We've got a logistics contractor that feeds parts to the lines in a car plant, and they want a low, driverless tugger that runs under their existing carts, hooks on by itself and pulls the train along the magnetic tape (50 mm wide) that's already on the floor. They own the machines, and their own fitters do the repairs with ordinary hand tools, so routine adjustment mustn't mean stripping the thing. Plan on 200 a year, and try to keep parts and labour under €8,000 each.

The carts stay as they are. There's 450 mm clear between their castors and 320 mm clear under them. The catch is a plate from 320 to 335 mm above the floor with a slot 34 mm wide. A train is up to 1,000 kg on its own castors, and it can snatch at the hitch with 1,000 N. They want at least 40 m/min, 8 hours of towing on a charge from their 24 V chargers, and bends down to 1.5 m radius. The route is a one-way loop on level, dry, dusty concrete, with humps and hollows up to 10 mm under the vehicle. Keep it under 1.7 m long for the charging bays and under 200 kg for their lift table.

People walk these aisles. With a full train it has to stop within 1 m when someone steps in front, and we need to get through ISO 3691-4. And if one dies under a cart with a flat battery, two people must be able to clear it and the train out of the aisle, without a crane and without unloading anything.

# The design

**What the train asks of the tyres**

I allow 170 kg for the vehicle, so 1,170 kg moves. At 1.5% rolling resistance, cruising takes 1,170 × 9.81 × 0.015 = 172 N. A start, with 2% to break the castors loose and 0.15 m/s² on top, takes about 405 N. Power is therefore modest. Grip is the hard part, because a light vehicle has to pull six times its own mass.

The body can be at most 450 mm wide and 320 mm high. I take 400 mm over the side walls and 406 mm over the rubbing strips, which leaves 22 mm a side between the castors. The lid is at 293 mm, and the highest fixed point, the cap over the suspension, is at 303 mm.

Two fixed driven wheels in mid-body would be the simplest drive. They would have to turn body and cart through half their own track, 140 mm here. Instead I put both driven wheels on one swivelling unit, 640 mm ahead of a fixed rear axle. Their difference in speed turns the unit, so there is no steering motor to buy or repair. A 1.5 m bend needs asin(640/1,500) = 25° of swivel, and it has ±90°.

A spring inside the swivel shaft presses the unit down. It gives 715 N as fitted at 17 N/mm, and with the unit's own weight the tyres carry about 980 N. At a friction of 0.55 they hold 539 N. In a 10 mm hollow the load falls by 170 N and the grip to 445 N, still above the 405 N start. The shaft floats ±15 mm, and a roll pin gives the wheels ±3°, or nearly 15 mm of height between them.

**A drive that turns between the walls**

Each wheel gets a 24 V, 200 W motor of 3,000 rpm with a 30:1 reducer: 0.64 × 30 × 0.85 = 16 Nm rated and 24 Nm peak. On 150 mm wheels that is 427 N rated and 640 N peak for the pair, at 100 rpm or 47 m/min.

A motor with reducer and brake is 180 mm long. Two in line with two 40 mm wheels would need 440 mm, more than the vehicle's width. So one motor lies ahead of the axle and one behind, each driving its wheel by an 06B chain over equal 18-tooth sprockets. Peak chain pull is 24/0.0274 = 875 N. The farthest corner, on the guide sensor, sweeps a radius of 191 mm inside walls 195 mm from the swivel.

The bearing block is milled from C45 bar. Each half shaft is 20 mm 42CrMo4 in two 6204 bearings. At full spring compression a wheel carries about 620 N, which bends the shaft to 620 × 71/785 = 56 MPa at the outer bearing. With chain pull, traction and cornering it is about 110 MPa, half of what 42CrMo4 bears in rotation beside a press fit. The wheel cores are turned from continuous-cast iron bar, so 400 a year need no casting pattern, and carry 8 mm of polyurethane.

The 50 mm swivel shaft is induction-hardened and ground. It turns and slides in two PTFE-lined bushes, with a wiper below against dust. At the tyres' grip limit the lower bush sees 539 × 214/63 = 1.8 kN, or 1.8 MPa.

The cables to the unit are bonded into a band that winds like a clock spring, from radius 100 to 60 mm, tied at both ends. A hanging loop would find the wheels.

**Hooking on, and getting out again**

The tow pin is 30 mm, 2 mm clear on each side of the slot, and rises 50 mm to 343 mm. With 1,000 N at 328 mm, the upper of its two bushes takes 1,000 × 109.5/51 = 2.1 kN, under 3 MPa. Springs raise the pin and a crank presses it down. A screw driving both ways would jam under a misplaced catch; here the pin simply waits. Springs less weight plus drag never exceed about 190 N, so on the 25 mm crank the gearmotor needs less than its 5 Nm, the more so as the pull peaks at dead centre.

The drive brakes are spring-applied, so a dead vehicle is locked to the floor. A self-locking cylinder therefore lifts the whole drive unit through a rocker. At the top the spring and the unit's weight come to about 1,215 N, which asks 1,215 × 70/50 = 1,700 N of its 2,000 N. The unit rises about 14 mm and clears a flat floor even if it leans to its roll stop. With a flat battery, a 6 mm hexagon key through the left wall winds the same cylinder. Vehicle and train then roll away together.

**Keeping the nose down**

The pull acts 328 mm up and tries to lift the front casters. I estimate the sprung mass at 145 kg, with its centre 539 mm ahead of the rear axle: 767 Nm. The suspension spring takes 458 of that and leaves 309 Nm. At a start the train pulls the pin with about 346 N, which takes 113 of them. Two steel blocks on the nose wall, 16 kg together, provide 177 of it. Without them the casters would lift at about 400 N, too close to the pull of a start. The 200 kg limit caps what I can add. It also makes the rear lid aluminium, since weight there sits almost over the rear axle and does nothing for the nose.

**Plates, nose and wiring**

At 200 a year and €8,000 I want no press tools. The frame is S235 plate, 5 mm for the walls and mostly 4 mm across, laser-cut with tabs that locate the cross plates for welding. A tube frame with separate skins would take width from the drive bay. The controller's case is printed in PETG, since a mould wouldn't pay.

The one-way route allows one scanner, hung head down in the nose so that its window looks out low. A welded niche behind it closes off the electrical bay. The bumper has only 10 mm of travel, so it is meant for creep speed. Even from 0.3 m/s and without a train, the brakes take 15 mm once they grip, so the hollow rubber must give the rest, and its force on a leg be measured; at towing speed the scanner does the stopping. The safety relay, not the controller, cuts torque and the current to brakes and contactors, and it checks speed from toothed rings on the undriven rear wheels.

The brakes give 0.65 × 30/0.075 = 260 N a tyre, and friction in the gears adds to that. Each tyre grips 270 N on a flat floor and 223 N in a 10 mm hollow, so the wheels can lock.

**Building and mending it**

The frame is welded and coated first. Sleeve and rocker follow, then the finished drive unit from below and the pin unit from above, then nose, wheels, electrics, battery, deck and lids. To tighten a chain, a key goes through slots in the side walls to the motor's clamp screws, and through one in the left wall to either jack screw with the unit at full lock. No cover comes off.

**Against the brief**

- Fit under the cart: met, 406 mm wide and 303 mm high with the pin down, or 313 of the 320 mm on a hump. Length: met, 1,500 mm.
- Mass: specified at 150 kg, an estimate. My sum of the pieces is nearer 170 kg. Both are under 200 kg; to be weighed.
- 1,000 kg train: to be tested. At a friction of 0.55 it starts, also in a 10 mm hollow. At the very end of the float the grip falls to 399 N, just short of a start. The hollow asks for a friction of 0.50; if dust allows less, the start must be gentler.
- 1,000 N snatch: the pin (22 MPa) and its bushes (3 MPa) hold. The tyres pass on 539 N and the vehicle's inertia takes the rest. That uses up about 263 of the 309 Nm, so the casters should stay down on a flat floor. On a 10 mm hump the spring leaves only 200 Nm, and they can lift for a moment. That takes about 6 kg more at the nose; to be added and tested.
- Humps and hollows of 10 mm: met for clearance, with ±15 mm of float and the lowest screw heads nearly 22 mm above the floor.
- Speed: met, 47 m/min.
- Tape: the 120 mm sensor spans it; its match to the tape's field is to be checked.
- Hooking on by itself: not shown. The pin must meet the slot within 2 mm, so I must ask for the slot's length and direction.
- Bends: the drive needs 25° of its ±90°. The cart hangs on one pin with 22 mm a side between its castors, so its castors soon rub on the strips. Their places must be asked for and the bend drawn; how it follows is to be tested.
- 8 hours: 25.6 × 105 × 0.9/298 W = 8.1 h. The 298 W is an estimate and there is almost no margin; to be tested. Aged to 80%, the battery gives 6.5 h, so it must grow or be topped up. Whether their chargers suit lithium iron phosphate is an open question to them.
- Stop within 1 m: 0.16 m of reaction and 0.52 m of braking, say 0.75 m with switching delays, or 0.81 m in a hollow; to be tested.
- ISO 3691-4: designed for, with a PL d relay; to be assessed.
- Flat battery: the drive can be wound up from outside; the effort at the key is to be tested. Breaking the train loose takes about 230 N, a push for two.
- Routine adjustment with hand tools: met for the chains.
- €8,000: not costed. Untooled plate, speed steering, a single scanner, bar-turned wheels and the printed case serve it.

The weak spots are my own trades. It can roll over a 1° slope but not start there, since that needs about 600 N. A new chain or drive tyre means lowering the drive unit. The pin springs have a fatigue safety of only about 1.2, so I want them cycled early.

design.py (build123d, millimetres) builds the pieces and their assembly, and ends with product, the parts list, where each made piece names the folder of its shop programs. Its other words: bodies: what moves as one, the first standing still; joins: how the copies of a body hold; joints: a tree, each at 0 in the pose drawn; stops: copies that meet at the end of a range; loops: pins that close a linkage; couples: gears, screws, belts and cables; followers: pushed along until they touch; rolls: how it runs on the floor; springs: their two ends; cables: drawn only; order: each copy with the way it comes from, and how far; show: about six seconds of the product at work; along: threaded on before the wire is fixed; yearly: how many are made in a year; spec: the ratings, loads, sizes and flows of such a product; drives: what moves each axis; tools: tool points with their payload. Part 1 of 4:

FILE: design.py
"""Low tunnel tugger AGV: it drives under a parts cart, raises its pin and tows the train along a magnetic tape.

y runs rearward from the bumper's face, +x is the vehicle's left, z is up from the floor."""

import math

from build123d import *


# ---- Body
LENGTH, WIDTH = 1500, 400
CLEARANCE, TOP = 30, 290  # lower and upper edge of the side walls
WALL, PLATE, COVER = 5, 4, 3  # side walls; cross plates; deck and lids
INSIDE = WIDTH / 2 - WALL
TOE_Y, TOE_Z, TOE_CHAMFER = 71, 119, 15
CHEEK_Y, CHEEK_LEAN = 143, 6
NOSE_Y, NOSE_TOP, STEP_Y, STEP_Z, SLOPE = 170, 251, 505, 272, 3
FRONT_BULKHEAD_Y, FRONT_BULKHEAD_Z = 410, 185
BULKHEAD_Y = (805, 935)
TAIL_Y = 1472
RAIL_W, RAIL_T, RAIL_SCREW_X = 20, 6, 184
LID_SPLIT, LID_GAP = 937, 1
FRONT_LID_SCREWS, REAR_LID_SCREWS = (530, 725, 920), (955, 1120, 1285, 1450)
RUB_FROM, RUB_TO, RUB_Z, RUB_W, RUB_T = 152, 1220, 155, 32, 3
RUB_SCREWS = [186 + 200 * k for k in range(6)]
CHARGE_Y, CHARGE_Z, CHARGE_WINDOW, CHARGE_SCREWS = 1340, 160, (76, 40), 94
HARNESS_X, HARNESS_Z, GROMMET_HOLE, EYE_Y = 172, 256, 28, (640, 1170)
LEAD_HOLE, KEY_SLOT = 18, 11  # for a small grommet; for a hexagon key, too narrow for a finger

# ---- Tabs that locate the frame's plates, each from and to; they are plug-welded in their slots and ground flush
TAB_PLAY = 0.2
UPRIGHT_TABS, TAIL_TABS, EYE_TABS = [(RUB_Z - 12, RUB_Z + 12)], [(60, 100), (220, 260)], [(HARNESS_Z - 8, HARNESS_Z + 8)]  # z, in the side walls
BRIDGE_TABS, LEDGE_TABS, TRAY_TABS, FLOOR_TABS = [(660, 690), (735, 765)], [(840, 900)], [(950, 1010)], [(1410, 1460)]  # y, in the side walls
SHELF_TAB, CASTER_TAB = (95, 125), (150, 180)  # x, in the nose wall and the front bulkhead

# ---- Nose
SHELF_Z, APRON_Y = 113, 76
BROW_Y, BROW_T, BROW_Z, BROW_H = 116, 6, 244, 37
BROW_NOTCH, BROW_NOTCH_H, BROW_SLOT = (125, 145), 6, (50, 26, 8)  # half widths and height of the notch; the slot's x, length and width
EAR_W, EAR_DEPTH, EAR_DROP = 58, NOSE_Y - BROW_Y - BROW_T, 5
SCANNER_Y, SCANNER_R, SCANNER_BACK = 147, 60, 196
SCANNER_Z, WINDOW_H, SCANNER_H = 128, 65, 114
SCANNER_OPENING, GUARD_R, GUARD_TOP, PAD_T = 164, 66, 215, 6
NICHE_BACK, NICHE_DRAINS = 206, [(x, 192) for x in (-72, 72)]
SCANNER_LEAD = (187, 170)  # y and z, on its right side
SCANNER_SCREWS = [(x, z) for x in (-40, 40) for z in (150, 205)]
PAD_SCREWS = [(x, y) for x in (-30, 30) for y in (125, 155)]
SOUNDER_X, SOUNDER_Z, SOUNDER_THREAD = -140, 210, 30
FRONT_WEIGHT, REAR_WEIGHT, WEIGHT_Z, WEIGHT_H = (232, 80), (192, 60), 28, 70  # length and thickness of the traction weights on the nose wall
WEIGHT_SCREWS = [(x, WEIGHT_Z + WEIGHT_H / 2) for x in (-42, 42)]

# ---- Bumper
BUMPER_Y, BUMPER_Z, BUMPER_TOP, BUMPER_TRAVEL = 60, 38, 104, 10
BUMPER_SECTION = [(BUMPER_Y, BUMPER_Z), (BUMPER_Y, BUMPER_TOP), (52, BUMPER_TOP, 10), (0, 78, 12), (0, 52, 12), (38, BUMPER_Z, 20)]
BUMPER_WALL, END_CAP = 6, 3
BUMPER_HOLLOW = [(BUMPER_Y - BUMPER_WALL, 44, 3), (BUMPER_Y - BUMPER_WALL, 98, 3), (6, 74, 7), (6, 56, 7), (39, 44, 14)]
CARRIER_T, CARRIER_Z, CARRIER_BACK, CARRIER_NOTCH = 3, 125, 158, 156
ROD_X, ROD_Z, ROD_D = 130, 70, 10
GUIDE_D, GUIDE_END, GUIDE_SEAT, GUIDE_SLOT = 22, 136, 100, (13, ROD_D + 0.3)
BUMPER_SCREWS, STRIP_T, FERRULE_D, FERRULE_L = [85 * k for k in range(-2, 3)], 5, 8, 5
FERRULE_HOLE = FERRULE_D - 0.3  # the rubber grips its ferrules
ROD_END, ROD_HOLE, FLAG_D, FLAG_T = 185, 17, 56, 3  # each rod ends behind the nose wall, in a flag for its switch
BUMPER_SWITCH_X, BUMPER_SWITCH_GAP = 152, 3  # the gap at rest; the switch is off after 1 to 3 of the bumper's travel
BUMPER_LEAD_X, BUMPER_LEAD_Y, BUMPER_LEAD_Z = 172, 198, 50

# ---- Deck: x and y on its sloping face
DECK_FRONT = BROW_Y + BROW_T + 1
DECK_SCREWS = (200, 340, 480)
SCREEN_Y, SCREEN_WINDOW, SCREEN_OPEN = 291, (214, 144), (198, 128)  # the windows of the deck and of the gasket
SCREEN, SCREEN_T, SCREEN_SOCKET = (228, 156), 32, (-17, 280)
GASKET_T, GASKET_SQUEEZE = 6, 2
SCREEN_SUNK = COVER + GASKET_T - GASKET_SQUEEZE
WELL_T, WELL_L, WELL_SCREWS = 3, 96, [(x, SCREEN_Y + y) for x in (-130, 130) for y in (-32, 32)]
VESA = [(x, SCREEN_Y + y) for x in (-37.5, 37.5) for y in (-37.5, 37.5)]  # VESA 75
PANEL_Y, PANEL, PANEL_T = 431, (220, 132), 3
PANEL_SCREWS = [(x, PANEL_Y + y) for x in (-101, 101) for y in (-57, 57)]
LAMP_D, BUTTON_HOLE = 62, 22.3  # IEC 60947-5-1 panel hole
STOP_X, STOP_Y, CUP_D, CUP_WALL, CUP_H = 148, 428, 82, 3, 19
BUTTON_X, BUTTON_Y = 152, 346

# ---- Swivel, suspension and lift: y from the swivel's axis
SWIVEL_Y, FLOAT, STEER, ROLL = 610, 15, 90, 3
BRIDGE_Z, BRIDGE_T, BRIDGE_SPAN = 190, 10, (-130, 165)  # its top face
SHAFT_D, SHAFT_BORE, SHAFT_FLOOR, SHAFT_SHOULDER = 50, 34, 122, 116
NECK_D, TONGUE_T, TONGUE_END = 36, 24, 71
ROLL_Z, ROLL_PIN_D, ROLL_BUSH_D, ROLL_BUSH_L, ROLL_ACCESS = 88, 16, 20, 20, 8
SLEEVE_D, SLEEVE_BORE, SLEEVE_FROM, SLEEVE_TO, SLEEVE_FLANGE, SLEEVE_FLANGE_T, SLEEVE_PCD = 72, 55, 135, 225, 112, 10, 92
SWIVEL_BUSH_L, SHAFT_WIPER_D, WIPER_H = 20, 60, 5
DISC_Z, DISC_T, DISC_R, DISC_PCD, LUG_R, LUG_W = SLEEVE_TO + FLOAT, 8, 49, 42, 83, 16
CENTRE_Z, CENTRE_FLAG_H, LUG_TAB = DISC_Z - 4, 2 * FLOAT + 14, 8  # the flag covers the centre switch at every height of the swivel
POST_X, POST_D, BUFFER_D = 80, 18, 26
POST_Y = -(LUG_W + BUFFER_D) / 2  # the lug meets a buffer at a right angle
CAP_PLATE_Z, CAP_PLATE_T = 278, 10
CAP_D, CAP_H, CAP_PCD = 70, 15, 52
CAP_SEAT, SPRING_GUIDE_D, SPRING_SPIGOT = 273, 40, 20  # the spring guide's flange lies under the cap plate
THRUST_H, SEAT_H, SPRING_OD, SPRING_WIRE = 9, 3, 32, 5
SPRING_Z = SHAFT_FLOOR + THRUST_H + SEAT_H
ROLLER_D, ROLLER_W, ROLLER_STUD, ROLLER_THREAD, ROLLER_SEAT = 19, 11, 20, 10, 12  # cam follower CF8, and the thickness that it is clamped on
ROCKER_Y, ROCKER_Z, ROCKER_D, JOURNAL_D, ROCKER_HALF = -70, 218, 20, 16, 150
ARM_X, ARM_T, ARM_RISE = 50, 8, DISC_Z - ROLLER_D / 2 - ROCKER_Z
CRANK_X, CRANK_R, CLEVIS_D = 132, 50, 10
LEVER_X, LEVER_R, LEVER_ANGLE, PARK_R, TANG, TANG_LEAN = -138, 150, 10, 95, (24, 62), 6  # the tang takes a 1 inch pipe
LEVER_ROOT, LEVER_TIP, PARK_BOSS = 18, 6, 13  # radii
ROCKER_SWING, LIFT_SWITCH_R, LIFT_SWITCH_COVER = 12, 135, 1  # at each end the lever's leading edge stands so far past its switch's axis
ROCKER_BLOCK, ROCKER_BLOCK_SCREWS, BLOCK_FLANGE = (20, 64, 45), 46, 2
CYLINDER_L, CYLINDER_STROKE = 200, 10.3  # between its eyes at half stroke; half the stroke
OVERRIDE, OVERRIDE_KEY, OVERRIDE_HOLE = (-36, -36), 6, 16  # the cylinder's hand drive: y and z from its rear eye, its hexagon key, the hole in the left wall
SWITCH_D, SWITCH_L, SHORT_SWITCH_L, SWITCH_GAP = 12, 60, 35, 2  # inductive switch M12 x 1, with a plug or short with a moulded lead
CENTRE_LUG_Y, LIFT_LUG_X, LUG_T = 106, -126, 6
MOTOR_CABLE_D = 8
BAND = (MOTOR_CABLE_D, 20)  # the swivel's cables, bonded into a band that stands on edge: two motor cables, and on them the brakes' and the guide sensor's
LOOP_OUTER, LOOP_INNER, LOOP_FROM, LOOP_WRAP = 100, 7.5 * MOTOR_CABLE_D, 270, 670  # its spiral: radii at the two ends, the angle where it starts, and how far it runs clockwise
LOOP_OUTER_Z, LOOP_INNER_Z = 158, 135.5  # its lower edge at the frame's bracket and at the truck's drum
LOOP_T, LOOP_BRACKET_W, LOOP_NOTCH = 3, 44, (95, -88)  # the bridge's notch: half width and y
LOOP_SCREWS = [(x, LOOP_NOTCH[1] + 9) for x in (-14, 14)]
DRUM_R, DRUM_FROM, DRUM_WRAP = LOOP_INNER - BAND[0] / 2, 290, 285  # the cables go in through its gap
TIE_STRAP, TIE_SLOT, BRACKET_TIES, DRUM_TIES = (4.8, 1.2), (6, 3), (-12, 12), (320, 300)  # the ties' x on the bracket and angles on the drum
CABLE_TRAY_L, CABLE_TRAY_TOP, LINER_T = 270, 153, 1

# ---- Drive unit: about the swivel's axis, the left side; the right is the same turned half round
WHEEL_D, WHEEL_W, TYRE_T, TRACK = 150, 40, 8, 280
AXLE_Z = WHEEL_D / 2
BLOCK_X, BLOCK_Y, BLOCK_FROM, BLOCK_TO, POCKET_FLOOR = 76, 35, 29, 109, 68
POCKET_X = round((NECK_D / 2 + (BLOCK_TO - ROLL_Z) * math.sin(math.radians(ROLL))) / math.cos(math.radians(ROLL)), 1)  # its ends stop the roll
AXLE_D, BEARING_D, BEARING_W, INNER_BEARING_X, SPACER = 20, 47, 14, 30, 10  # 6204
END_FLOAT = 0.2  # of a half shaft's bearings, between the block's shoulder and the motor mount
MOUNT_T, MOUNT_TOP = 8, 130
MOUNT_SCREWS = [(y, AXLE_Z + z) for y in (-25, 25) for z in (-26, 26)]
MOUNT_DOWELS, DOWEL_SEAT = [(y, AXLE_Z) for y in (-29.5, 29.5)], 4.98
CHAIN_PITCH, TEETH, CHAIN_X, CHAIN_ROLLER = 9.525, 18, 101, 6.35  # ISO 606 06B-1
CHAIN_PIN, CHAIN_W, CHAIN_CLIP = 3.3, 13.5, 3.3  # its pins, its width over them, and what the connecting link adds on the outer side
MOTOR_Y = -10 * CHAIN_PITCH
PITCH_R = CHAIN_PITCH / 2 / math.sin(math.pi / TEETH)
SPROCKET_X, SPROCKET_W = BLOCK_X + SPACER, 18
MOTOR_SQUARE, MOTOR_PCD, MOTOR_PILOT, MOTOR_SHAFT_D, TAKE_UP = 90, 104, 36, 15, 4
GUIDE_SHOULDER = (10, MOUNT_T + 0.2)  # DIN 923 M8 x 8
TUG_Y, TUG_H, TUG_NOTCH, TUG_DOWEL_Y, JACK_L = (-144, -121), 96, 8, -124, 25
JACK_X = BLOCK_X + 1.5 * MOUNT_T
REDUCER_L, MOTOR_L, BRAKE_L, BRAKE_D = 62, 78, 40, 76
MOTOR_SOCKET, MOTOR_SOCKET_AT, MOTOR_PLUG = (18, 18, 24), (-51, -7, -111), (14, 28, 22)  # from the reducer's face: toward the axle, up and outward
BRAKE_SOCKET, BRAKE_SOCKET_AT, BRAKE_PORTS = (16, 24, 28), (-42, 12, -REDUCER_L - MOTOR_L - BRAKE_L / 2), 14
HUB_X, HUB_FLANGE_X, HUB_END, HUB_SPIGOT, HUB_PCD, WEB_T = SPROCKET_X + SPROCKET_W, 134, 150, 40, 60, 10
AXLE_KEY, MOTOR_KEY = (117, 56, 6), (96, 18, 5)  # DIN 6885 A: middle, length, width
HUB_KEYWAY = AXLE_D / 2 + 2.8
RETAINER_D, RETAINER_T = 30, 4
GUARD_T, GUARD_X, GUARD_SCREWS = 1.5, (TRACK - WHEEL_W) / 2 - 4, (-125, -92)
TRAY_FLOOR = MOUNT_TOP + GUARD_T  # the cable tray's underside
DRUM_FOOT = TRAY_FLOOR - 1.5  # the drum stands out below it, for its weld
BASE_T, BASE_W, BASE_FRONT, BASE_BACK = 4, 140, -165, 140
BASE_SCREWS = [(x, y) for x in (-40, 40) for y in (-22, 22)]
GUIDE_SENSOR, GUIDE_SCREWS = (120, 16, 40), [(-40, 55), (40, 55)]
GUIDE_SENSOR_TOP = CLEARANCE + GUIDE_SENSOR[2]

# ---- Tow pin: about its axis, the motor toward +x; the unit stands turned half round
PIN_Y, PIN_D, PIN_STROKE = 870, 30, 50
PIN_TOP = TOP + COVER + PIN_STROKE
PIN_FRAME_Z, PIN_FRAME, LEDGE_W = 215, (336, 116, 10), 60
PIN_FRAME_SCREWS = [(x, y) for x in (-152, 152) for y in (-35, 35)]
PIN_GUIDE_D, PIN_GUIDE_TOP, PIN_FLANGE_D, PIN_FLANGE_T, PIN_FLANGE_PCD = 45, TOP - 2, 74, 10, 58
PIN_BUSH_D, PIN_BUSH_L, PIN_WIPER_D = 34, 25, 38
PIN_BLOCK_TOP, PIN_BLOCK_H, PIN_BLOCK_X, PIN_BLOCK_Y = PIN_FRAME_Z - 10, 30, (-25, 22), 55
PIN_BLOCK_Z = PIN_BLOCK_TOP - PIN_BLOCK_H
SHELF_X, SHELF_T = 41, 8  # the block's ledge: the roller presses on it and the switches see its edge
SHOULDER_Y, SHOULDER_D, SHOULDER_THREAD = 46, 10, 13  # ISO 7379
OVERRUN = 1.6  # a washer under each shoulder keeps the lower stop clear of the crank's dead centre
PIN_CRANK_X, PIN_CRANK_T, PIN_SHAFT_D = 42, ROLLER_SEAT, 10
PIN_CRANK_Z = PIN_BLOCK_Z + SHELF_T + ROLLER_D / 2 - PIN_STROKE / 2
PIN_MOTOR_X, PIN_BRACKET_T = 75, 5
PIN_MOTOR_SCREWS = [(y, PIN_CRANK_Z + z) for y in (-18, 18) for z in (-38, 14)]
PIN_BRACKET_SCREWS = [(98, y) for y in (-38, 38)]
PIN_SWITCHES = [(-45, PIN_BLOCK_Z + SHELF_T / 2 + z) for z in (2, -PIN_STROKE - 2)]
ANCHOR_L, ANCHOR_REACH, ANCHOR_D, ANCHOR_GROOVE, ANCHOR_Z = 30, 16, 8, 4.6, (180, 281)
PIN_SPRING_X, PIN_SPRING_Y, PIN_SPRING_OD, PIN_SPRING_WIRE = PIN_BLOCK_X[0] - ANCHOR_REACH, 35, 28, 2.5
HOOK = (ANCHOR_GROOVE + PIN_SPRING_WIRE) / 2  # from an anchor's axis to the wire in its groove
SPRING_BRACKET_SCREWS = [(-84, y) for y in (-30, 30)]
PIN_CABLE_HOLE = (122, -10)

# ---- Idle wheels
REAR_Y, REAR_TRACK, REAR_D = 1250, 340, 100
FLOOR_Z = 108  # top of the caster bridge
REAR_FLOOR_Z, REAR_FLOOR_T, FLOOR_FROM = 114, 6, 1165  # its top
BRACKET, BRACKET_FROM = (35, 70), 33
BRACKET_X = REAR_TRACK / 2 - SPACER / 2 - BEARING_W - SPACER - BRACKET[0] / 2
BRACKET_SCREWS = [(x, y) for x in (-9, 9) for y in (-24, 24)]
BRACKET_DOWELS = [(0, y) for y in (-12, 12)]
CASTER_X, CASTER_Y, CASTER_D, CASTER_TRAIL, CASTER_H = 125, 300, 75, 28, 100
CASTER_SCREWS = [(x, y) for x in (-36.5, 36.5) for y in (-22.5, 22.5)]
TONE_D, TONE_ROOT, TONE_BORE, TONE_T, TONE_TEETH, TONE_PCD = 82, 66, 36, 3, 24, 55
SPEED_Z, SPEED_GAP, SPEED_LEAD = REAR_D / 2 + (TONE_D + TONE_ROOT) / 4, 1, (10, REAR_Y)

# ---- Battery and electrics
BATTERY, BATTERY_Y, BATTERY_POLE = (310, 180, 220), 1052, (40, 175)  # the poles' x and height on its rear face
TRAY_Z, TRAY_L = 40, 226
BAR, TIE_Y, TIE_L = (40, 216, 4), 98, 250
GEAR_T = 5  # the two plates that carry the electrics and spread their heat
CONTROL_PLATE, POWER_PLATE = (213, 406), (1295, 1466)
CONTROL_SCREWS = [(x, y) for x in (-160, 160) for y in (230, 395)]
POWER_SCREWS = [(x, y) for x in (-160, 160) for y in (1304, 1457)]
BOARD, BOARD_Y, BOARD_T, STANDOFF_H = (160, 110), 282, 1.6, 14
BOARD_SCREWS = [(x, y) for x in (-75, 0, 75) for y in (-50, 50)]
CASE, CASE_WALL, CASE_H, CASE_BOSS = (176, 126), 6, 50, 12
CASE_SCREWS = [(x * CASE[0] / 2, y * CASE[1] / 2) for x in (-1, 1) for y in (-1, 1)]
CASE_GASKET_T, CASE_GAP = 3, 2  # free and squeezed
SEAL, SEAL_T, SEAL_LAP, SEAL_HOLES, SEAL_DROP = (92, 17), 3, 3, (5, 5, 4, 4, 4, 4), 6  # the holes lie so far under its top
READER, READER_Z, READER_SCREWS = (60, 80, 20), 33, (-20, 20)
READER_LEAD, READER_LEAD_HOLE = (71, 372), 22
CONNECTOR, CONNECTOR_AT, CONNECTOR_MATED, CONNECTOR_PITCH = (48, 35, 16), (-45, 1238), 81, 16  # SB50: one housing, the pair's middle and length, its cables' spacing
CONNECTOR_HOLES = [(side * 19.1 / 2, 22) for side in (-1, 1)]
ISOLATOR_X, ISOLATOR_Z = 40, 215
VENT, VENTS = (100, 6), [(-90, ISOLATOR_Z + 14 * (k - 2.5)) for k in range(6)]  # for the battery, in the tail plate
# Screw-down units: length along y, width, height, then each one's place
DRIVER, DRIVERS = (128, 70, 34), [(132, 313), (-132, 313)]
RADIO, RADIOS = (32, 90, 26), [(-22, 376)]
CONTACTOR, CONTACTORS = (52, 60, 58), [(118, 1423), (118, 1338)]
FUSE, FUSES = (64, 26, 22), [(5, 1342)]
SMALL_FUSE, SMALL_FUSES = (52, 16, 22), [(3, 1428), (68, 1428)]  # for the logic; for the lift and pin motors
RESISTOR, RESISTORS = (50, 28, 16), [(36, 1428)]
BUS, BUSES = (64, 20, 16), [(52, 1342)]
CONVERTER, CONVERTERS = (90, 54, 30), [(-39, 1385)]
RELAY, RELAYS = (100, 68, 90), [(-103, 1385)]
JUNCTION, JUNCTION_AT = (44, 32, 22), (126, 194)  # it lies across, on the caster bridge
EAR, EAR_T, STUD_H = 12, 3, 10
# The controller's keyed plugs stand in three rows, each along a cable seal of its case: x, y on the board
PLUG_X, PLUG_Y, PLUG_SPOTS = 66, 38, [14 * (2.5 - k) for k in range(6)]
PLUGS = {
    **{name: (x, PLUG_Y) for name, x in zip(("feed", "cylinder", "pin up", "pin down", "lamp", "guide"), PLUG_SPOTS)},
    **{name: (PLUG_X, y) for name, y in zip(("supply", "key", "drivers", "reader", "radio", "screen"), PLUG_SPOTS)},
    **{name: (-PLUG_X, y) for name, y in zip(("pin motor", "link", "lift up", "lift down", "centre", "sounder"), PLUG_SPOTS)},
}

LEAD_IN = 0.5
# The outer plates are too long to tumble, so a chamfer mill breaks their edges. The other cut edges, in folds and under the belly,
# are brushed by hand to the same size before coating or fitting. The break isn't drawn
EDGE_BREAK = 0.3
BUSH_OVERSIZE, WIPER_OVERSIZE = 0.06, 0.18  # as sold, for H7 seats
CLEAR_HOLE = {3: 3.4, 4: 4.5, 5: 5.5, 6: 6.6, 8: 9}  # ISO 273
PITCH = {3: 0.5, 4: 0.7, 5: 0.8, 6: 1, 8: 1.25, 12: 1}
UP, DOWN, LEFT, RIGHT, REAR, FRONT = (0, 0, 1), (0, 0, -1), (1, 0, 0), (-1, 0, 0), (0, 1, 0), (0, -1, 0)
STANDS, HANGS = (Align.CENTER, Align.CENTER, Align.MIN), (Align.CENTER, Align.CENTER, Align.MAX)
SIDES = (1, -1)  # left, right
DECK = Pos(0, 0, STEP_Z - STEP_Y * math.tan(math.radians(SLOPE))) * Rot(SLOPE, 0, 0)


# ---------------------------------------------------------------- Sketches and features

def deck_z(y):
    return STEP_Z - (STEP_Y - y) * math.tan(math.radians(SLOPE))


def polar(r, angle):
    return r * math.cos(math.radians(angle)), r * math.sin(math.radians(angle))


def circle_of(pcd, count, start=0):
    return [polar(pcd / 2, start + 360 * k / count) for k in range(count)]


def outline(*corners):
    """A face through corners (x, y), or (x, y, radius) where they are rounded."""
    area = sum(a[0] * b[1] - a[1] * b[0] for a, b in zip(corners, corners[1:] + corners[:1]))
    with BuildSketch() as sketch:
        Polygon(*[c[:2] for c in (corners if area > 0 else corners[::-1])], align=None)
        for x, y, radius in (c for c in corners if len(c) == 3):
            fillet(sketch.vertices().sort_by_distance((x, y, 0))[0], radius)
    return sketch.sketch


def rectangle(x0, y0, x1, y1, radius=0):
    return outline(*[(x, y, radius) if radius else (x, y) for x, y in ((x0, y0), (x1, y0), (x1, y1), (x0, y1))])


def folded(path, t, r):
    """The section of a sheet of thickness t whose middle follows path, bent square with inside radius r."""
    points = [Vector(*p) for p in path]
    ways = [(b - a).normalized() for a, b in zip(points, points[1:])]
    sides = {1: [], -1: []}
    for p, before, after in zip(points, ways[:1] + ways, ways + ways[-1:]):
        turn = round(before.cross(after).Z)
        across = Vector(0, 0, 1).cross(before + after if turn else after)
        for side, corners in sides.items():
            q = p + across * side * t / 2
            corners.append((q.X, q.Y, r if turn == side else r + t) if turn else (q.X, q.Y))
    return outline(*sides[-1], *sides[1][::-1])


def lever(root_r, tip, tip_r):
    """Two circles, at the origin and at tip, and the tangents between them."""
    heading = math.degrees(math.atan2(tip[1], tip[0]))
    spread = math.degrees(math.acos((root_r - tip_r) / math.hypot(*tip)))
    on_root = lambda angle: Vector(polar(root_r, heading + angle))
    on_tip = lambda angle: Vector(tip) + Vector(polar(tip_r, heading + angle))
    with BuildSketch() as sketch:
        with BuildLine():
            Line(on_root(-spread), on_tip(-spread))
            ThreePointArc(on_tip(-spread), on_tip(0), on_tip(spread))
            Line(on_tip(spread), on_root(spread))
            ThreePointArc(on_root(spread), on_root(180), on_root(-spread))
        make_face()
    return sketch.sketch


def turned(*corners):
    """The half section of a round piece through corners (diameter, z), or (diameter, z, chamfer)."""
    points, out = [Vector(c[0] / 2, c[1]) for c in corners], []
    for k, (p, corner) in enumerate(zip(points, corners)):
        near = (points[k - 1], points[(k + 1) % len(points)])
        out += [p + (q - p).normalized() * corner[2] for q in near] if len(corner) == 3 else [p]
    return Plane.XZ * outline(*[(p.X, p.Y) for p in out])


def face_at(way, at):
    """The face that looks toward way at that coordinate. Spots on it are (x, y), (y, z) or (x, z)."""
    axis = [abs(v) for v in way].index(1)
    return lambda spot: Location(Plane(spot[:axis] + (at,) + spot[axis:], z_dir=way))


def holes(face, spots, d, depth):
    with Locations(*map(face, spots)):
        Cylinder(d / 2, depth, align=HANGS, mode=Mode.SUBTRACT)


def blind_threads(face, spots, d, depth):
    """Tapped holes with their tap drill run on by three pitches."""
    holes(face, spots, d, depth)
    holes(face, spots, round(d - PITCH[d] + 0.01, 1), depth + 3 * PITCH[d])


def seat(face, spot, d, depth):
    """A reamed or bored hole with a lead-in."""
    holes(face, [spot], d, depth)
    with Locations(face(spot)):
        Cone(d / 2, d / 2 + LEAD_IN, LEAD_IN, align=HANGS, mode=Mode.SUBTRACT)


def countersunk(face, spots, d, depth):
    """Clearance holes for ISO 10642 screws."""
    wide = {3: 3.4, 4: 5, 5: 6.6, 8: 9}[d]
    holes(face, spots, wide, depth)
    with Locations(*map(face, spots)):
        Cone(wide / 2, 1.12 * d, 1.12 * d - wide / 2, align=HANGS, mode=Mode.SUBTRACT)


def cut_through(spots, d, t):
    """Holes through a plate that lies on z = 0."""
    holes(face_at(UP, t), spots, d, t)


def wall_tabs(spans, t, origin=0, sides=SIDES):
    """The tabs of a cross plate that go through the side walls."""
    for side in sides:
        for start, end in spans:
            extrude(rectangle(side * INSIDE, start - origin, side * WIDTH / 2, end - origin), t)


def tab_slots(xs, ys, t):
    """A slot for each pair of spans in x and y."""
    for x0, x1 in xs:
        for y0, y1 in ys:
            with Locations(((x0 + x1) / 2, (y0 + y1) / 2)):
                Box(abs(x1 - x0) + TAB_PLAY, abs(y1 - y0) + TAB_PLAY, t, align=STANDS, mode=Mode.SUBTRACT)


def both_sides(span):
    return [(side * span[0], side * span[1]) for side in SIDES]


def mirrored(x, ys):
    return [(side * x, y) for side in SIDES for y in ys]


def unit_screws(size, places):
    return [(x, y + side * (size[0] + EAR) / 2) for x, y in places for side in SIDES]


def ring(outer, bore, height):
    with BuildPart() as part:
        with BuildSketch():
            Circle(outer / 2)
            Circle(bore / 2, mode=Mode.SUBTRACT)
        extrude(amount=height)
    return part.part


# ---------------------------------------------------------------- Frame: laser-cut S235, tabbed together and MIG-welded

def side_wall(side):
    cheek_top = CHEEK_Y + CHEEK_LEAN
    with BuildPart() as part:
        extrude(outline((TOE_Y + TOE_CHAMFER, CLEARANCE, 6), (LENGTH, CLEARANCE, 10), (LENGTH, TOP), (STEP_Y, TOP, 3), (STEP_Y, STEP_Z, 3),
                        (cheek_top, deck_z(cheek_top), 16), (CHEEK_Y, TOE_Z + 3, 14), (TOE_Y, TOE_Z, 10), (TOE_Y, CLEARANCE + TOE_CHAMFER, 6)), WALL)
        cut_through([(y, RUB_Z) for y in RUB_SCREWS], 4, WALL)
        for ys, tabs in (((NOSE_Y, FRONT_BULKHEAD_Y, *BULKHEAD_Y), UPRIGHT_TABS), ([TAIL_Y], TAIL_TABS), (EYE_Y, EYE_TABS)):
            tab_slots([(y, y + PLATE) for y in ys], tabs, WALL)
        for tabs, top, t in ((BRIDGE_TABS, BRIDGE_Z, BRIDGE_T), (LEDGE_TABS, PIN_FRAME_Z, BRIDGE_T), (TRAY_TABS, TRAY_Z, PLATE), (FLOOR_TABS, REAR_FLOOR_Z, REAR_FLOOR_T)):
            tab_slots(tabs, [(top - t, top)], WALL)
        # A key reaches the screws that clamp this side's motor and, with the truck at full lock, either chain's jack screw
        key_spots = [(SWIVEL_Y + side * y, z) for y, z in clamp_screws()] + ([(SWIVEL_Y + JACK_X, AXLE_Z)] if side > 0 else [])
        with BuildSketch(), Locations(*key_spots):
            SlotCenterToCenter(2 * FLOAT, KEY_SLOT, rotation=90)
        extrude(amount=WALL, mode=Mode.SUBTRACT)
        if side < 0:
            with BuildSketch(), Locations((CHARGE_Y, CHARGE_Z)):
                RectangleRounded(*CHARGE_WINDOW, 4)
            extrude(amount=WALL, mode=Mode.SUBTRACT)
            cut_through([(CHARGE_Y + end * CHARGE_SCREWS / 2, CHARGE_Z) for end in SIDES], 4, WALL)
        else:  # a hexagon key reaches the lift cylinder's hand drive, also under a cart
            cut_through([(CYLINDER_EYE[1] + OVERRIDE[0], CYLINDER_EYE[2] + OVERRIDE[1])], OVERRIDE_HOLE, WALL)
    return part.part


def make_right_wall():
    return side_wall(-1)


def make_left_wall():
    return side_wall(1)


def make_nose_wall():
    top, half = NOSE_TOP, SCANNER_OPENING / 2
    with BuildPart() as part:
        extrude(outline((-INSIDE, CLEARANCE), (INSIDE, CLEARANCE), (INSIDE, top), (half, top), (half, SHELF_Z, 2), (-half, SHELF_Z, 2), (-half, top), (-INSIDE, top)), PLATE)
        cut_through([(SOUNDER_X, SOUNDER_Z)], SOUNDER_THREAD + 0.5, PLATE)
        wall_tabs(UPRIGHT_TABS, PLATE)
        tab_slots(both_sides(SHELF_TAB), [(SHELF_Z - PLATE, SHELF_Z)], PLATE)
        tab_slots(both_sides(CASTER_TAB), [(CASTER_H, FLOOR_Z)], PLATE)
        for spots, d in ((mirrored(ROD_X, [ROD_Z]), ROD_HOLE), (mirrored(BUMPER_SWITCH_X, [ROD_Z]), SWITCH_D),
                         (mirrored(BUMPER_LEAD_X, [BUMPER_LEAD_Z]), GROMMET_HOLE), (WEIGHT_SCREWS, CLEAR_HOLE[8])):
            cut_through(spots, d, PLATE)
    return part.part


def make_scanner_niche():
    """Welded behind the nose wall's opening and on the caster bridge, it shuts the electrical bay round the scanner."""
    x, front, back = (SCANNER_OPENING + COVER) / 2, NOSE_Y + PLATE, NICHE_BACK + COVER / 2
    with BuildPart() as part:
        extrude(Plane.XY.offset(FLOOR_Z) * folded([(-x, front), (-x, back), (x, back), (x, front)], COVER, COVER), NOSE_TOP - FLOOR_Z)
        holes(face_at(LEFT, -SCANNER_OPENING / 2), [SCANNER_LEAD], LEAD_HOLE, COVER)
    return part.part


def make_shelf():
    with BuildPart() as part:
        section = folded([(APRON_Y + PLATE / 2, CLEARANCE + 8), (APRON_Y + PLATE / 2, SHELF_Z - PLATE / 2), (NOSE_Y, SHELF_Z - PLATE / 2)], PLATE, PLATE)
        extrude(Plane.YZ * section, INSIDE, both=True)
        for x0, x1 in both_sides(SHELF_TAB):
            extrude(Plane.XY.offset(SHELF_Z) * rectangle(x0, NOSE_Y, x1, NOSE_Y + PLATE), -PLATE)
        holes(face_at(UP, SHELF_Z), PAD_SCREWS, CLEAR_HOLE[5], PLATE)
        holes(face_at(FRONT, APRON_Y), mirrored(ROD_X, [ROD_Z]), GUIDE_D + 0.3, PLATE)
        holes(face_at(FRONT, APRON_Y), mirrored(BUMPER_SCREWS[-1], [ROD_Z]), 15, PLATE)  # for the outer screw heads
    return part.part


def make_brow():
    inner, outer = BROW_NOTCH
    with BuildPart() as part:
        half = [(inner, BROW_NOTCH_H, 10), (outer, 0, 10), (WIDTH / 2, 0, 4), (WIDTH / 2, BROW_H, 2)]
        extrude(outline(*half, *[(-x, z, r) for x, z, r in half[::-1]]), BROW_T)
        with BuildSketch(), Locations((BROW_SLOT[0], (BROW_H + BROW_NOTCH_H) / 2 + 1)):
            SlotOverall(*BROW_SLOT[1:])
        extrude(amount=BROW_T, mode=Mode.SUBTRACT)
    return part.part


def make_brow_ear():
    """An angle that carries the brow's end on the side wall."""
    with BuildPart() as part:
        extrude(Plane.XZ * folded([(-EAR_W, -PLATE / 2), (-PLATE / 2, -PLATE / 2), (-PLATE / 2, -BROW_H + EAR_DROP)], PLATE, PLATE), EAR_DEPTH / 2, both=True)
    return part.part


def make_front_bulkhead():
    with BuildPart() as part:
        extrude(rectangle(-INSIDE, CLEARANCE, INSIDE, FRONT_BULKHEAD_Z), PLATE)
        wall_tabs(UPRIGHT_TABS, PLATE)
        tab_slots(both_sides(CASTER_TAB), [(CASTER_H, FLOOR_Z)], PLATE)
    return part.part


def make_bulkhead():
    with BuildPart() as part:
        extrude(rectangle(-INSIDE, CLEARANCE, INSIDE, TOP - RAIL_T), PLATE)
        wall_tabs(UPRIGHT_TABS, PLATE)
        extrude(rectangle(-130, 60, 130, 240, 20), PLATE, mode=Mode.SUBTRACT)
        cut_through(mirrored(HARNESS_X, [HARNESS_Z]), GROMMET_HOLE, PLATE)
    return part.part


def make_cable_eye():
    half = GROMMET_HOLE / 2 + 6
    with BuildPart() as part:
        extrude(outline((INSIDE, -half), (INSIDE, half), (HARNESS_X - half, half, 12), (HARNESS_X - half, -half, 12)), PLATE)
        wall_tabs(EYE_TABS, PLATE, HARNESS_Z, sides=[1])
        cut_through([(HARNESS_X, 0)], GROMMET_HOLE, PLATE)
    return part.part


def make_tail_plate():
    with BuildPart() as part:
        extrude(rectangle(-INSIDE, CLEARANCE, INSIDE, TOP), PLATE)
        wall_tabs(TAIL_TABS, PLATE)
        cut_through([(ISOLATOR_X, ISOLATOR_Z)], BUTTON_HOLE, PLATE)
        with BuildSketch(), Locations(*VENTS):
            SlotOverall(*VENT)
        extrude(amount=PLATE, mode=Mode.SUBTRACT)
    return part.part


def make_caster_bridge():
    t = FLOOR_Z - CASTER_H
    with BuildPart() as part:
        extrude(rectangle(-INSIDE, NOSE_Y + PLATE, INSIDE, FRONT_BULKHEAD_Y), t)
        for x0, x1 in both_sides(CASTER_TAB):
            extrude(rectangle(x0, NOSE_Y, x1, FRONT_BULKHEAD_Y + PLATE), t)
        cut_through(NICHE_DRAINS, 10, t)
        cut_through(mirrored(BUMPER_LEAD_X, [BUMPER_LEAD_Y]), LEAD_HOLE, t)
        cut_through([READER_LEAD], READER_LEAD_HOLE + 6, t)
        cut_through(control_unit_screws() + case_screws(), 10, t)  # room for the screws' tips
        cut_through(junction_screws(), 4, t)
        cut_through(caster_screws(), 8, t)
        cut_through(CONTROL_SCREWS + reader_screws(), 5, t)
    return part.part


def caster_screws():
    return [(side * CASTER_X + x, CASTER_Y + y) for side in SIDES for x, y in CASTER_SCREWS]


def case_screws():
    return [(x, BOARD_Y + y) for x, y in CASE_SCREWS]


def junction_screws():
    return [(JUNCTION_AT[0] + y, JUNCTION_AT[1]) for _, y in unit_screws(JUNCTION, [(0, 0)])]


def reader_screws():
    return [(0, CASTER_Y + y) for y in READER_SCREWS]


def make_drive_bridge():
    with BuildPart() as part:
        extrude(rectangle(-INSIDE, BRIDGE_SPAN[0], INSIDE, BRIDGE_SPAN[1]), BRIDGE_T)
        wall_tabs(BRIDGE_TABS, BRIDGE_T, SWIVEL_Y)
        extrude(rectangle(-100, 125, 100, BRIDGE_SPAN[1] + 20, 15), BRIDGE_T, mode=Mode.SUBTRACT)
        extrude(rectangle(-LOOP_NOTCH[0], BRIDGE_SPAN[0] - 20, *LOOP_NOTCH, 10), BRIDGE_T, mode=Mode.SUBTRACT)
        cut_through([(0, 0)], SLEEVE_D + 0.3, BRIDGE_T)
        cut_through(LOOP_SCREWS, 4, BRIDGE_T)
        cut_through(mirrored(POST_X, [POST_Y]), CLEAR_HOLE[8], BRIDGE_T)
        cut_through(circle_of(SLEEVE_PCD, 6, 30) + rocker_block_screws(), 8, BRIDGE_T)
    return part.part


def rocker_block_screws():
    return mirrored(ROCKER_HALF + BLOCK_FLANGE + ROCKER_BLOCK[0] / 2, [ROCKER_Y + side * ROCKER_BLOCK_SCREWS / 2 for side in SIDES])


def on_lever(r, swing):
    """(y, z) of a point of the hand lever, with the rocker swung so far."""
    y, z = polar(r, LEVER_ANGLE + swing)
    return ROCKER_Y + y, ROCKER_Z + z


def lift_switches():
    """(y, z) of the upper and the lower switch. The lever's leading edge trips them, so they lie beyond the swing of its middle."""
    half_width = LEVER_ROOT - (LEVER_ROOT - LEVER_TIP) * LIFT_SWITCH_R / LEVER_R
    lead = math.degrees(math.asin((half_width - LIFT_SWITCH_COVER) / LIFT_SWITCH_R))
    return [on_lever(LIFT_SWITCH_R, side * (ROCKER_SWING + lead)) for side in SIDES]


def make_cylinder_lug():
    rise = ROCKER_Z + CRANK_R - BRIDGE_Z
    with BuildPart() as part:
        extrude(outline((-45, 0), (32, 0), (32, 12), (12, rise + 11, 10), (-11, rise + 11, 10), (-11, 20, 10), (-45, 8)), ARM_T)
        cut_through([(0, rise)], CLEVIS_D, ARM_T)
    return part.part


def make_lift_switch_lug():
    with BuildPart() as part:
        extrude(outline((5, BRIDGE_Z), (82, BRIDGE_Z), (82, 287, 8), (35, 287, 8), (5, 265, 8)), LUG_T)
        cut_through(lift_switches(), SWITCH_D, LUG_T)
        cut_through([on_lever(PARK_R, ROCKER_SWING)], CLEVIS_D + 0.5, LUG_T)
    return part.part


def make_centre_switch_lug():
    rise = CENTRE_Z - BRIDGE_Z
    with BuildPart() as part:
        extrude(outline((-20, 0), (20, 0), (14, rise + 14, 8), (-14, rise + 14, 8)), LUG_T)
        cut_through([(0, rise)], SWITCH_D, LUG_T)
    return part.part


def make_pin_ledge():
    with BuildPart() as part:
        extrude(rectangle(INSIDE - LEDGE_W, BULKHEAD_Y[0] + PLATE - PIN_Y, INSIDE, BULKHEAD_Y[1] - PIN_Y), BRIDGE_T)
        wall_tabs(LEDGE_TABS, BRIDGE_T, PIN_Y, sides=[1])
        cut_through([spot for spot in PIN_FRAME_SCREWS if spot[0] > 0], 8, BRIDGE_T)
    return part.part


def make_rear_floor():
    with BuildPart() as part:
        extrude(rectangle(-INSIDE, FLOOR_FROM, INSIDE, TAIL_Y), REAR_FLOOR_T)
        wall_tabs(FLOOR_TABS, REAR_FLOOR_T)
        extrude(rectangle(-145, POWER_PLATE[0] + 2, 145, POWER_PLATE[1] - 2, 15), REAR_FLOOR_T, mode=Mode.SUBTRACT)
        cut_through([(side * BRACKET_X + x, REAR_Y + y) for side in SIDES for x, y in BRACKET_SCREWS], CLEAR_HOLE[8], REAR_FLOOR_T)
        cut_through([(side * BRACKET_X + x, REAR_Y + y) for side in SIDES for x, y in BRACKET_DOWELS], 5.1, REAR_FLOOR_T)
        cut_through(POWER_SCREWS, 5, REAR_FLOOR_T)
        cut_through(connector_screws(), 3, REAR_FLOOR_T)
        cut_through([SPEED_LEAD], LEAD_HOLE, REAR_FLOOR_T)
    return part.part


def connector_screws():
    return [(CONNECTOR_AT[0] + x, CONNECTOR_AT[1] + y) for x, y in CONNECTOR_HOLES]


def rail(start, end, screws):
    """Flat strip along a wall, tapped for a cover; x = 0 is its middle."""
    with BuildPart() as part:
        extrude(rectangle(-RAIL_W / 2, start, RAIL_W / 2, end), RAIL_T)
        cut_through([(RAIL_SCREW_X - INSIDE + RAIL_W / 2, y) for y in screws], 5, RAIL_T)
    return part.part


def make_lid_rail():
    return rail(STEP_Y + 10, TAIL_Y, FRONT_LID_SCREWS + REAR_LID_SCREWS)


def make_deck_rail():
    with BuildPart() as part:
        add(rail(NOSE_Y + 12, STEP_Y - 10, DECK_SCREWS))
        cut_through([(STOP_X - INSIDE + RAIL_W / 2, STOP_Y)], CUP_D + 3, RAIL_T)  # round the stop cup
    return part.part


# The weights hold the front casters down with 335 N against the suspension spring, and keep them there up to 940 N of steady pull at the pin

def make_front_traction_weight():
    with BuildPart() as part:
        with Locations((0, NOSE_Y - FRONT_WEIGHT[1] / 2, WEIGHT_Z)):
            Box(*FRONT_WEIGHT, WEIGHT_H, align=STANDS)
        blind_threads(face_at(REAR, NOSE_Y), WEIGHT_SCREWS, 8, 20)
    return part.part


def make_rear_traction_weight():
    with BuildPart() as part:
        with Locations((0, NOSE_Y + PLATE + REAR_WEIGHT[1] / 2, WEIGHT_Z)):
            Box(*REAR_WEIGHT, WEIGHT_H, align=STANDS)
        holes(face_at(FRONT, NOSE_Y + PLATE), WEIGHT_SCREWS, CLEAR_HOLE[8], REAR_WEIGHT[1])
    return part.part


# ---------------------------------------------------------------- Covers and deck

def make_front_lid():
    with BuildPart() as part:
        extrude(rectangle(-WIDTH / 2, STEP_Y, WIDTH / 2, LID_SPLIT - LID_GAP / 2, 3), COVER)
        cut_through([(0, SWIVEL_Y)], CAP_D + 4, COVER)
        cut_through([(0, PIN_Y)], PIN_D + 8, COVER)
        countersunk(face_at(UP, COVER), mirrored(RAIL_SCREW_X, FRONT_LID_SCREWS), 5, COVER)
    return part.part


def make_rear_lid():
    with BuildPart() as part:
        extrude(rectangle(-WIDTH / 2, LID_SPLIT + LID_GAP / 2, WIDTH / 2, LENGTH, 3), COVER)
        countersunk(face_at(UP, COVER), mirrored(RAIL_SCREW_X, REAR_LID_SCREWS), 5, COVER)
    return part.part


def make_deck():
    """Its top face is z = 0; the rear edge is folded up to close the step under the lid."""
    half, riser = INSIDE - 1, STEP_Y + 4
    with BuildPart() as part:
        extrude(Plane.YZ * folded([(DECK_FRONT, -COVER / 2), (riser, -COVER / 2), (riser, TOP - STEP_Z - 2)], COVER, COVER), half, both=True)
        with BuildSketch():
            with Locations((0, SCREEN_Y)):
                RectangleRounded(*SCREEN_WINDOW, 3)
            with Locations((0, PANEL_Y)):
                RectangleRounded(PANEL[0] - 40, PANEL[1] - 36, 10)  # lets the radio through
            with Locations(*mirrored(INSIDE, [DECK_FRONT])):
                RectangleRounded(2 * EAR_W + 4, 2 * EAR_DEPTH + 4, 2)  # round the brow's ears
        extrude(amount=-COVER, mode=Mode.SUBTRACT)
        top = face_at(UP, 0)
        holes(top, mirrored(STOP_X, [STOP_Y]), CUP_D - 2 * CUP_WALL, COVER)
        holes(top, mirrored(BUTTON_X, [BUTTON_Y]), BUTTON_HOLE, COVER)
        holes(top, PANEL_SCREWS, 3, COVER)
        countersunk(top, WELL_SCREWS, 3, COVER)
        countersunk(top, mirrored(RAIL_SCREW_X, DECK_SCREWS), 5, COVER)
    return part.part


def make_stop_cup():
    """Welded under the deck. The stop button stands 11 proud for the palm, and fingers have 17 all round its rim to twist it free."""
    bore = CUP_D - 2 * CUP_WALL
    with BuildPart() as part:
        revolve(turned((BUTTON_HOLE, 0), (CUP_D, 0, 1), (CUP_D, CUP_H), (bore, CUP_H), (bore, CUP_WALL), (BUTTON_HOLE, CUP_WALL)), Axis.Z)
    return part.part


def make_screen_well():
    half, floor, brim = SCREEN[0] / 2 + 5, -SCREEN_SUNK - SCREEN_T - WELL_T / 2, -COVER - WELL_T / 2
    with BuildPart() as part:
        section = folded([(-half - 18, brim), (-half, brim), (-half, floor), (half, floor), (half, brim), (half + 18, brim)], WELL_T, WELL_T)
        extrude(Plane.XZ.offset(-SCREEN_Y) * section, WELL_L / 2, both=True)
        holes(face_at(UP, -COVER), WELL_SCREWS, 3, WELL_T)
        holes(face_at(UP, floor + WELL_T / 2), VESA, CLEAR_HOLE[4], WELL_T)
        holes(face_at(UP, floor + WELL_T / 2), [SCREEN_SOCKET], 24, WELL_T)
    return part.part


def make_screen_gasket():
    """The well draws the screen's rim up against it."""
    with BuildPart() as part:
        with BuildSketch(), Locations((0, SCREEN_Y)):
            RectangleRounded(*SCREEN, 4)
            RectangleRounded(*SCREEN_OPEN, 4, mode=Mode.SUBTRACT)
        extrude(amount=GASKET_T)
    return part.part


def make_dark_panel():
    with BuildPart() as part:
        with BuildSketch(), Locations((0, PANEL_Y)):
            RectangleRounded(*PANEL, 4)
        extrude(amount=PANEL_T)
        cut_through([(0, PANEL_Y)], BUTTON_HOLE, PANEL_T)
        cut_through(PANEL_SCREWS, CLEAR_HOLE[3] + 0.4, PANEL_T)
    return part.part

def make_rub_strip():
    with BuildPart() as part:
        extrude(rectangle(RUB_FROM, -RUB_W / 2, RUB_TO, RUB_W / 2, 4), RUB_T)
        countersunk(face_at(UP, RUB_T), [(y, 0) for y in RUB_SCREWS], 4, RUB_T)
    return part.part


def make_scanner_bracket():
    """The scanner hangs head down on its back plate; the round foot guards the window."""
    foot, back = SHELF_Z + PAD_T, SCANNER_BACK + WALL
    with BuildPart() as part:
        section = folded([(SCANNER_Y - GUARD_R - 1, foot + WALL / 2), (back - WALL / 2, foot + WALL / 2), (back - WALL / 2, GUARD_TOP)], WALL, 1.3 * WALL)
        extrude(Plane.YZ * section, GUARD_R, both=True)
        with BuildSketch():
            with Locations((0, SCANNER_Y)):
                Circle(GUARD_R)
                Rectangle(2 * GUARD_R, GUARD_R, align=(Align.CENTER, Align.MIN))
        extrude(amount=TOP, mode=Mode.INTERSECT)
        holes(face_at(DOWN, foot), PAD_SCREWS, 5, WALL)
        holes(face_at(REAR, back), SCANNER_SCREWS, CLEAR_HOLE[5], WALL)
    return part.part


def make_scanner_pad():
    with BuildPart() as part:
        extrude(rectangle(-45, 110, 45, NOSE_Y - 2, 12), PAD_T)
        cut_through(PAD_SCREWS, CLEAR_HOLE[5] + 0.5, PAD_T)
    return part.part


# ---------------------------------------------------------------- Bumper

def make_bumper_rubber():
    """An extruded EPDM profile, cut to length."""
    with BuildPart() as part:
        extrude(Plane.YZ * outline(*BUMPER_SECTION), WIDTH / 2 - END_CAP, both=True)
        extrude(Plane.YZ * outline(*BUMPER_HOLLOW), WIDTH / 2, both=True, mode=Mode.SUBTRACT)
        holes(face_at(REAR, BUMPER_Y), [(x, ROD_Z) for x in BUMPER_SCREWS], FERRULE_HOLE, BUMPER_WALL)
    return part.part


def make_bumper_cap():
    with BuildPart() as part:
        extrude(outline(*BUMPER_SECTION), END_CAP)
    return part.part


def make_clamp_strip():
    with BuildPart() as part:
        extrude(rectangle(-INSIDE + 8, -13, INSIDE - 8, 13, 3), STRIP_T)
        cut_through([(x, 0) for x in BUMPER_SCREWS], 5, STRIP_T)
    return part.part


def make_bumper_carrier():
    """Its top folds back over the shelf and is notched for the scanner."""
    middle = BUMPER_Y + CARRIER_T / 2
    with BuildPart() as part:
        section = folded([(middle, BUMPER_Z), (middle, CARRIER_Z - CARRIER_T / 2), (CARRIER_BACK, CARRIER_Z - CARRIER_T / 2)], CARRIER_T, 3 * CARRIER_T)
        extrude(Plane.YZ * section, INSIDE - 3, both=True)
        extrude(Plane.XZ * rectangle(-CARRIER_NOTCH / 2, BUMPER_TOP + 2, CARRIER_NOTCH / 2, TOP, 3), -NOSE_Y, mode=Mode.SUBTRACT)
        holes(face_at(FRONT, BUMPER_Y), [(x, ROD_Z) for x in BUMPER_SCREWS], CLEAR_HOLE[5], CARRIER_T)
        countersunk(face_at(FRONT, BUMPER_Y), mirrored(ROD_X, [ROD_Z]), 4, CARRIER_T)
    return part.part


def make_bumper_guide():
    """Welded into the apron with its slot level, so that one end of the bumper can go in alone. The collar is the inner stop; z is y of the vehicle."""
    mouth = BUMPER_Y + CARRIER_T + BUMPER_TRAVEL
    with BuildPart() as part:
        revolve(turned((17, mouth, 0.5), (28, mouth, 0.5), (28, APRON_Y), (GUIDE_D, APRON_Y), (GUIDE_D, GUIDE_END, 1), (ROD_D + 0.3, GUIDE_END),
                       (ROD_D + 0.3, GUIDE_SEAT), (17, GUIDE_SEAT)), Axis.Z)
        with BuildSketch():
            SlotOverall(*GUIDE_SLOT)
        extrude(amount=GUIDE_END, mode=Mode.SUBTRACT)
    return part.part


def make_bumper_rod():
    start, d = BUMPER_Y + CARRIER_T, ROD_D
    with BuildPart() as part:
        revolve(turned((0, start), (d, start, 0.3), (d, GUIDE_END), (8, GUIDE_END), (8, GUIDE_END + 1.1), (d, GUIDE_END + 1.1), (d, ROD_END, 0.5), (0, ROD_END)), Axis.Z)
        for end in (face_at(DOWN, start), face_at(UP, ROD_END)):
            blind_threads(end, [(0, 0)], 4, 11)
    return part.part


def make_bumper_flag():
    """Its switch is on only while it sees it. A hit takes the flag away, and so does a bent rod or a lost screw."""
    return ring(FLAG_D, CLEAR_HOLE[4], FLAG_T)


def make_bumper_spring():
    return ring(16, 12.8, GUIDE_SEAT - BUMPER_Y - CARRIER_T)


# ---------------------------------------------------------------- Drive unit

def make_bearing_block():
    with BuildPart() as part:
        with Locations((0, 0, BLOCK_FROM)):
            Box(2 * BLOCK_X, 2 * BLOCK_Y, BLOCK_TO - BLOCK_FROM, align=STANDS)
        with BuildSketch(Plane.XY.offset(POCKET_FLOOR)):
            RectangleRounded(2 * POCKET_X, TONGUE_T + 0.3, 5.5)
        extrude(amount=BLOCK_TO, mode=Mode.SUBTRACT)
        chamfer(part.faces().sort_by(Axis.Z)[-1].inner_wires()[0].edges(), LEAD_IN)
        for wall in (face_at(FRONT, -BLOCK_Y), face_at(REAR, BLOCK_Y)):
            seat(wall, (0, ROLL_Z), ROLL_BUSH_D, BLOCK_Y)
        holes(face_at(DOWN, BLOCK_FROM), [(0, 0)], ROLL_ACCESS, POCKET_FLOOR - BLOCK_FROM)  # to the roll pin's set screw
        blind_threads(face_at(DOWN, BLOCK_FROM), BASE_SCREWS, 6, 10)
        for end in (face_at(LEFT, BLOCK_X), face_at(RIGHT, -BLOCK_X)):
            seat(end, (0, AXLE_Z), BEARING_D, BLOCK_X - INNER_BEARING_X + END_FLOAT)
            holes(end, [(0, AXLE_Z)], 40, BLOCK_X - INNER_BEARING_X + 5)
            blind_threads(end, MOUNT_SCREWS, 8, 15)
            holes(end, MOUNT_DOWELS, DOWEL_SEAT, 10)
    return part.part


def keyway(d, key, depth):
    """A closed keyway on the +y side of a shaft along z."""
    middle, length, width = key
    with BuildSketch(Plane.XZ.offset(depth - d / 2)) as sketch, Locations((0, middle)):
        SlotOverall(length, width, rotation=90)
    return sketch.sketch


def make_half_shaft():
    """z is x of the vehicle. The bearing seats are 20 k6; sprocket and hub slide on."""
    seat, free, end = AXLE_D + 0.01, AXLE_D - 0.02, HUB_END - 1
    with BuildPart() as part:
        revolve(turned((0, INNER_BEARING_X - 4), (26, INNER_BEARING_X - 4, 0.5), (26, INNER_BEARING_X), (seat, INNER_BEARING_X), (seat, BLOCK_X), (free, BLOCK_X + 1),
                       (free, end, 1), (0, end)), Axis.Z)
        blind_threads(face_at(UP, end), [(0, 0)], 8, 15)
        extrude(keyway(AXLE_D, AXLE_KEY, 3.5), 6, dir=REAR, mode=Mode.SUBTRACT)
    return part.part


def spacer(length):
    with BuildPart() as part:
        revolve(turned((AXLE_D + 0.2, 0, 0.3), (27, 0, 0.3), (27, length, 0.3), (AXLE_D + 0.2, length, 0.3)), Axis.Z)
    return part.part


def make_spacer():
    return spacer(SPACER)


def make_bearing_spacer():
    return spacer(BLOCK_X - INNER_BEARING_X - 2 * BEARING_W)


def make_hub():
    back, spigot = HUB_FLANGE_X - WEB_T, HUB_SPIGOT - 0.04
    with BuildPart() as part:
        revolve(turned((AXLE_D, HUB_X, 0.5), (36, HUB_X, 0.5), (36, back), (76, back, 0.5), (76, HUB_FLANGE_X, 0.5), (spigot, HUB_FLANGE_X), (spigot, HUB_END, 1), (AXLE_D, HUB_END, 0.5)), Axis.Z)
        holes(face_at(UP, HUB_FLANGE_X), circle_of(HUB_PCD, 6, 30), 6, WEB_T)
        extrude(rectangle(0, -AXLE_KEY[2] / 2, HUB_KEYWAY, AXLE_KEY[2] / 2), HUB_END, mode=Mode.SUBTRACT)
    return part.part


def make_retainer():
    with BuildPart() as part:
        Cylinder(RETAINER_D / 2, RETAINER_T, align=STANDS)
        cut_through([(0, 0)], CLEAR_HOLE[8], RETAINER_T)
    return part.part


def make_dust_cap():
    start, end = HUB_FLANGE_X + WEB_T, (TRACK + WHEEL_W) / 2 + 1
    with BuildPart() as part:
        revolve(turned((HUB_SPIGOT - 0.12, start, 0.5), (46, start), (46, end, 1), (0, end), (0, end - 2), (HUB_SPIGOT - 0.12, end - 2)), Axis.Z)
    return part.part


def make_drive_wheel():
    """The iron core; z = 0 is the wheel's middle."""
    rim, well, half = WHEEL_D - 2 * TYRE_T, WHEEL_D - 2 * TYRE_T - 16, WHEEL_W / 2
    web = HUB_FLANGE_X - TRACK / 2
    with BuildPart() as part:
        revolve(turned((HUB_SPIGOT, web, 1), (well, web), (well, -half, 1), (rim, -half), (rim, half), (well, half, 1), (well, web + WEB_T), (HUB_SPIGOT, web + WEB_T, 0.5)), Axis.Z)
        holes(face_at(UP, web + WEB_T), circle_of(HUB_PCD, 6), CLEAR_HOLE[6], WEB_T)
    return part.part


def tyre(d):
    """Polyurethane of 95 Shore A, moulded on its core."""
    with BuildPart() as part:
        revolve(Plane.XZ * outline((d / 2 - TYRE_T, -WHEEL_W / 2), (d / 2, -WHEEL_W / 2, 3), (d / 2, WHEEL_W / 2, 3), (d / 2 - TYRE_T, WHEEL_W / 2)), Axis.Z)
    return part.part


def make_drive_tyre():
    return tyre(WHEEL_D)


def motor_screws():
    return [(MOTOR_Y + y, AXLE_Z + z) for y, z in circle_of(MOTOR_PCD, 4, 45)]


def clamp_screws():
    return [spot for spot in motor_screws() if spot[0] < MOTOR_Y]


def guide_screws():
    return [spot for spot in motor_screws() if spot[0] > MOTOR_Y]


def make_motor_mount():
    """It caps the outer bearing too. The motor slides on two shoulder screws behind the wheel, which stay tight, and is clamped by the two far from it."""
    with BuildPart() as part:
        extrude(rectangle(MOTOR_Y - 52, BLOCK_FROM - 3, BLOCK_Y + 4, MOUNT_TOP, 8), MOUNT_T)
        cut_through([(0, AXLE_Z)], 42, MOUNT_T)
        cut_through(MOUNT_SCREWS, CLEAR_HOLE[8], MOUNT_T)
        cut_through(MOUNT_DOWELS, 5.2, MOUNT_T)
        cut_through([(TUG_DOWEL_Y, AXLE_Z)], DOWEL_SEAT, MOUNT_T)
        with BuildSketch():
            for spots, width in (([(MOTOR_Y, AXLE_Z)], MOTOR_PILOT + 0.3), (clamp_screws(), CLEAR_HOLE[8]), (guide_screws(), GUIDE_SHOULDER[0] + 0.3)):
                with Locations(*spots):
                    SlotCenterToCenter(TAKE_UP, width)
        extrude(amount=MOUNT_T, mode=Mode.SUBTRACT)
        blind_threads(face_at(REAR, MOUNT_TOP), [(y, MOUNT_T / 2) for y in GUARD_SCREWS], 4, 9)
    return part.part


def make_chain_tug():
    """It lies under the two clamp screws. Its jack screw bears on a dowel of the mount, and so draws the motor away from the axle."""
    outer, inner = TUG_Y
    with BuildPart() as part:
        extrude(rectangle(outer, AXLE_Z - TUG_H / 2, inner, AXLE_Z + TUG_H / 2, 4), MOUNT_T)
        extrude(rectangle(inner - TUG_NOTCH, AXLE_Z - TUG_NOTCH / 2, 0, AXLE_Z + TUG_NOTCH / 2, 1), MOUNT_T, mode=Mode.SUBTRACT)
        cut_through(clamp_screws(), CLEAR_HOLE[8], MOUNT_T)
        holes(face_at(RIGHT, outer), [(AXLE_Z, MOUNT_T / 2)], 5, inner - outer - TUG_NOTCH)
    return part.part
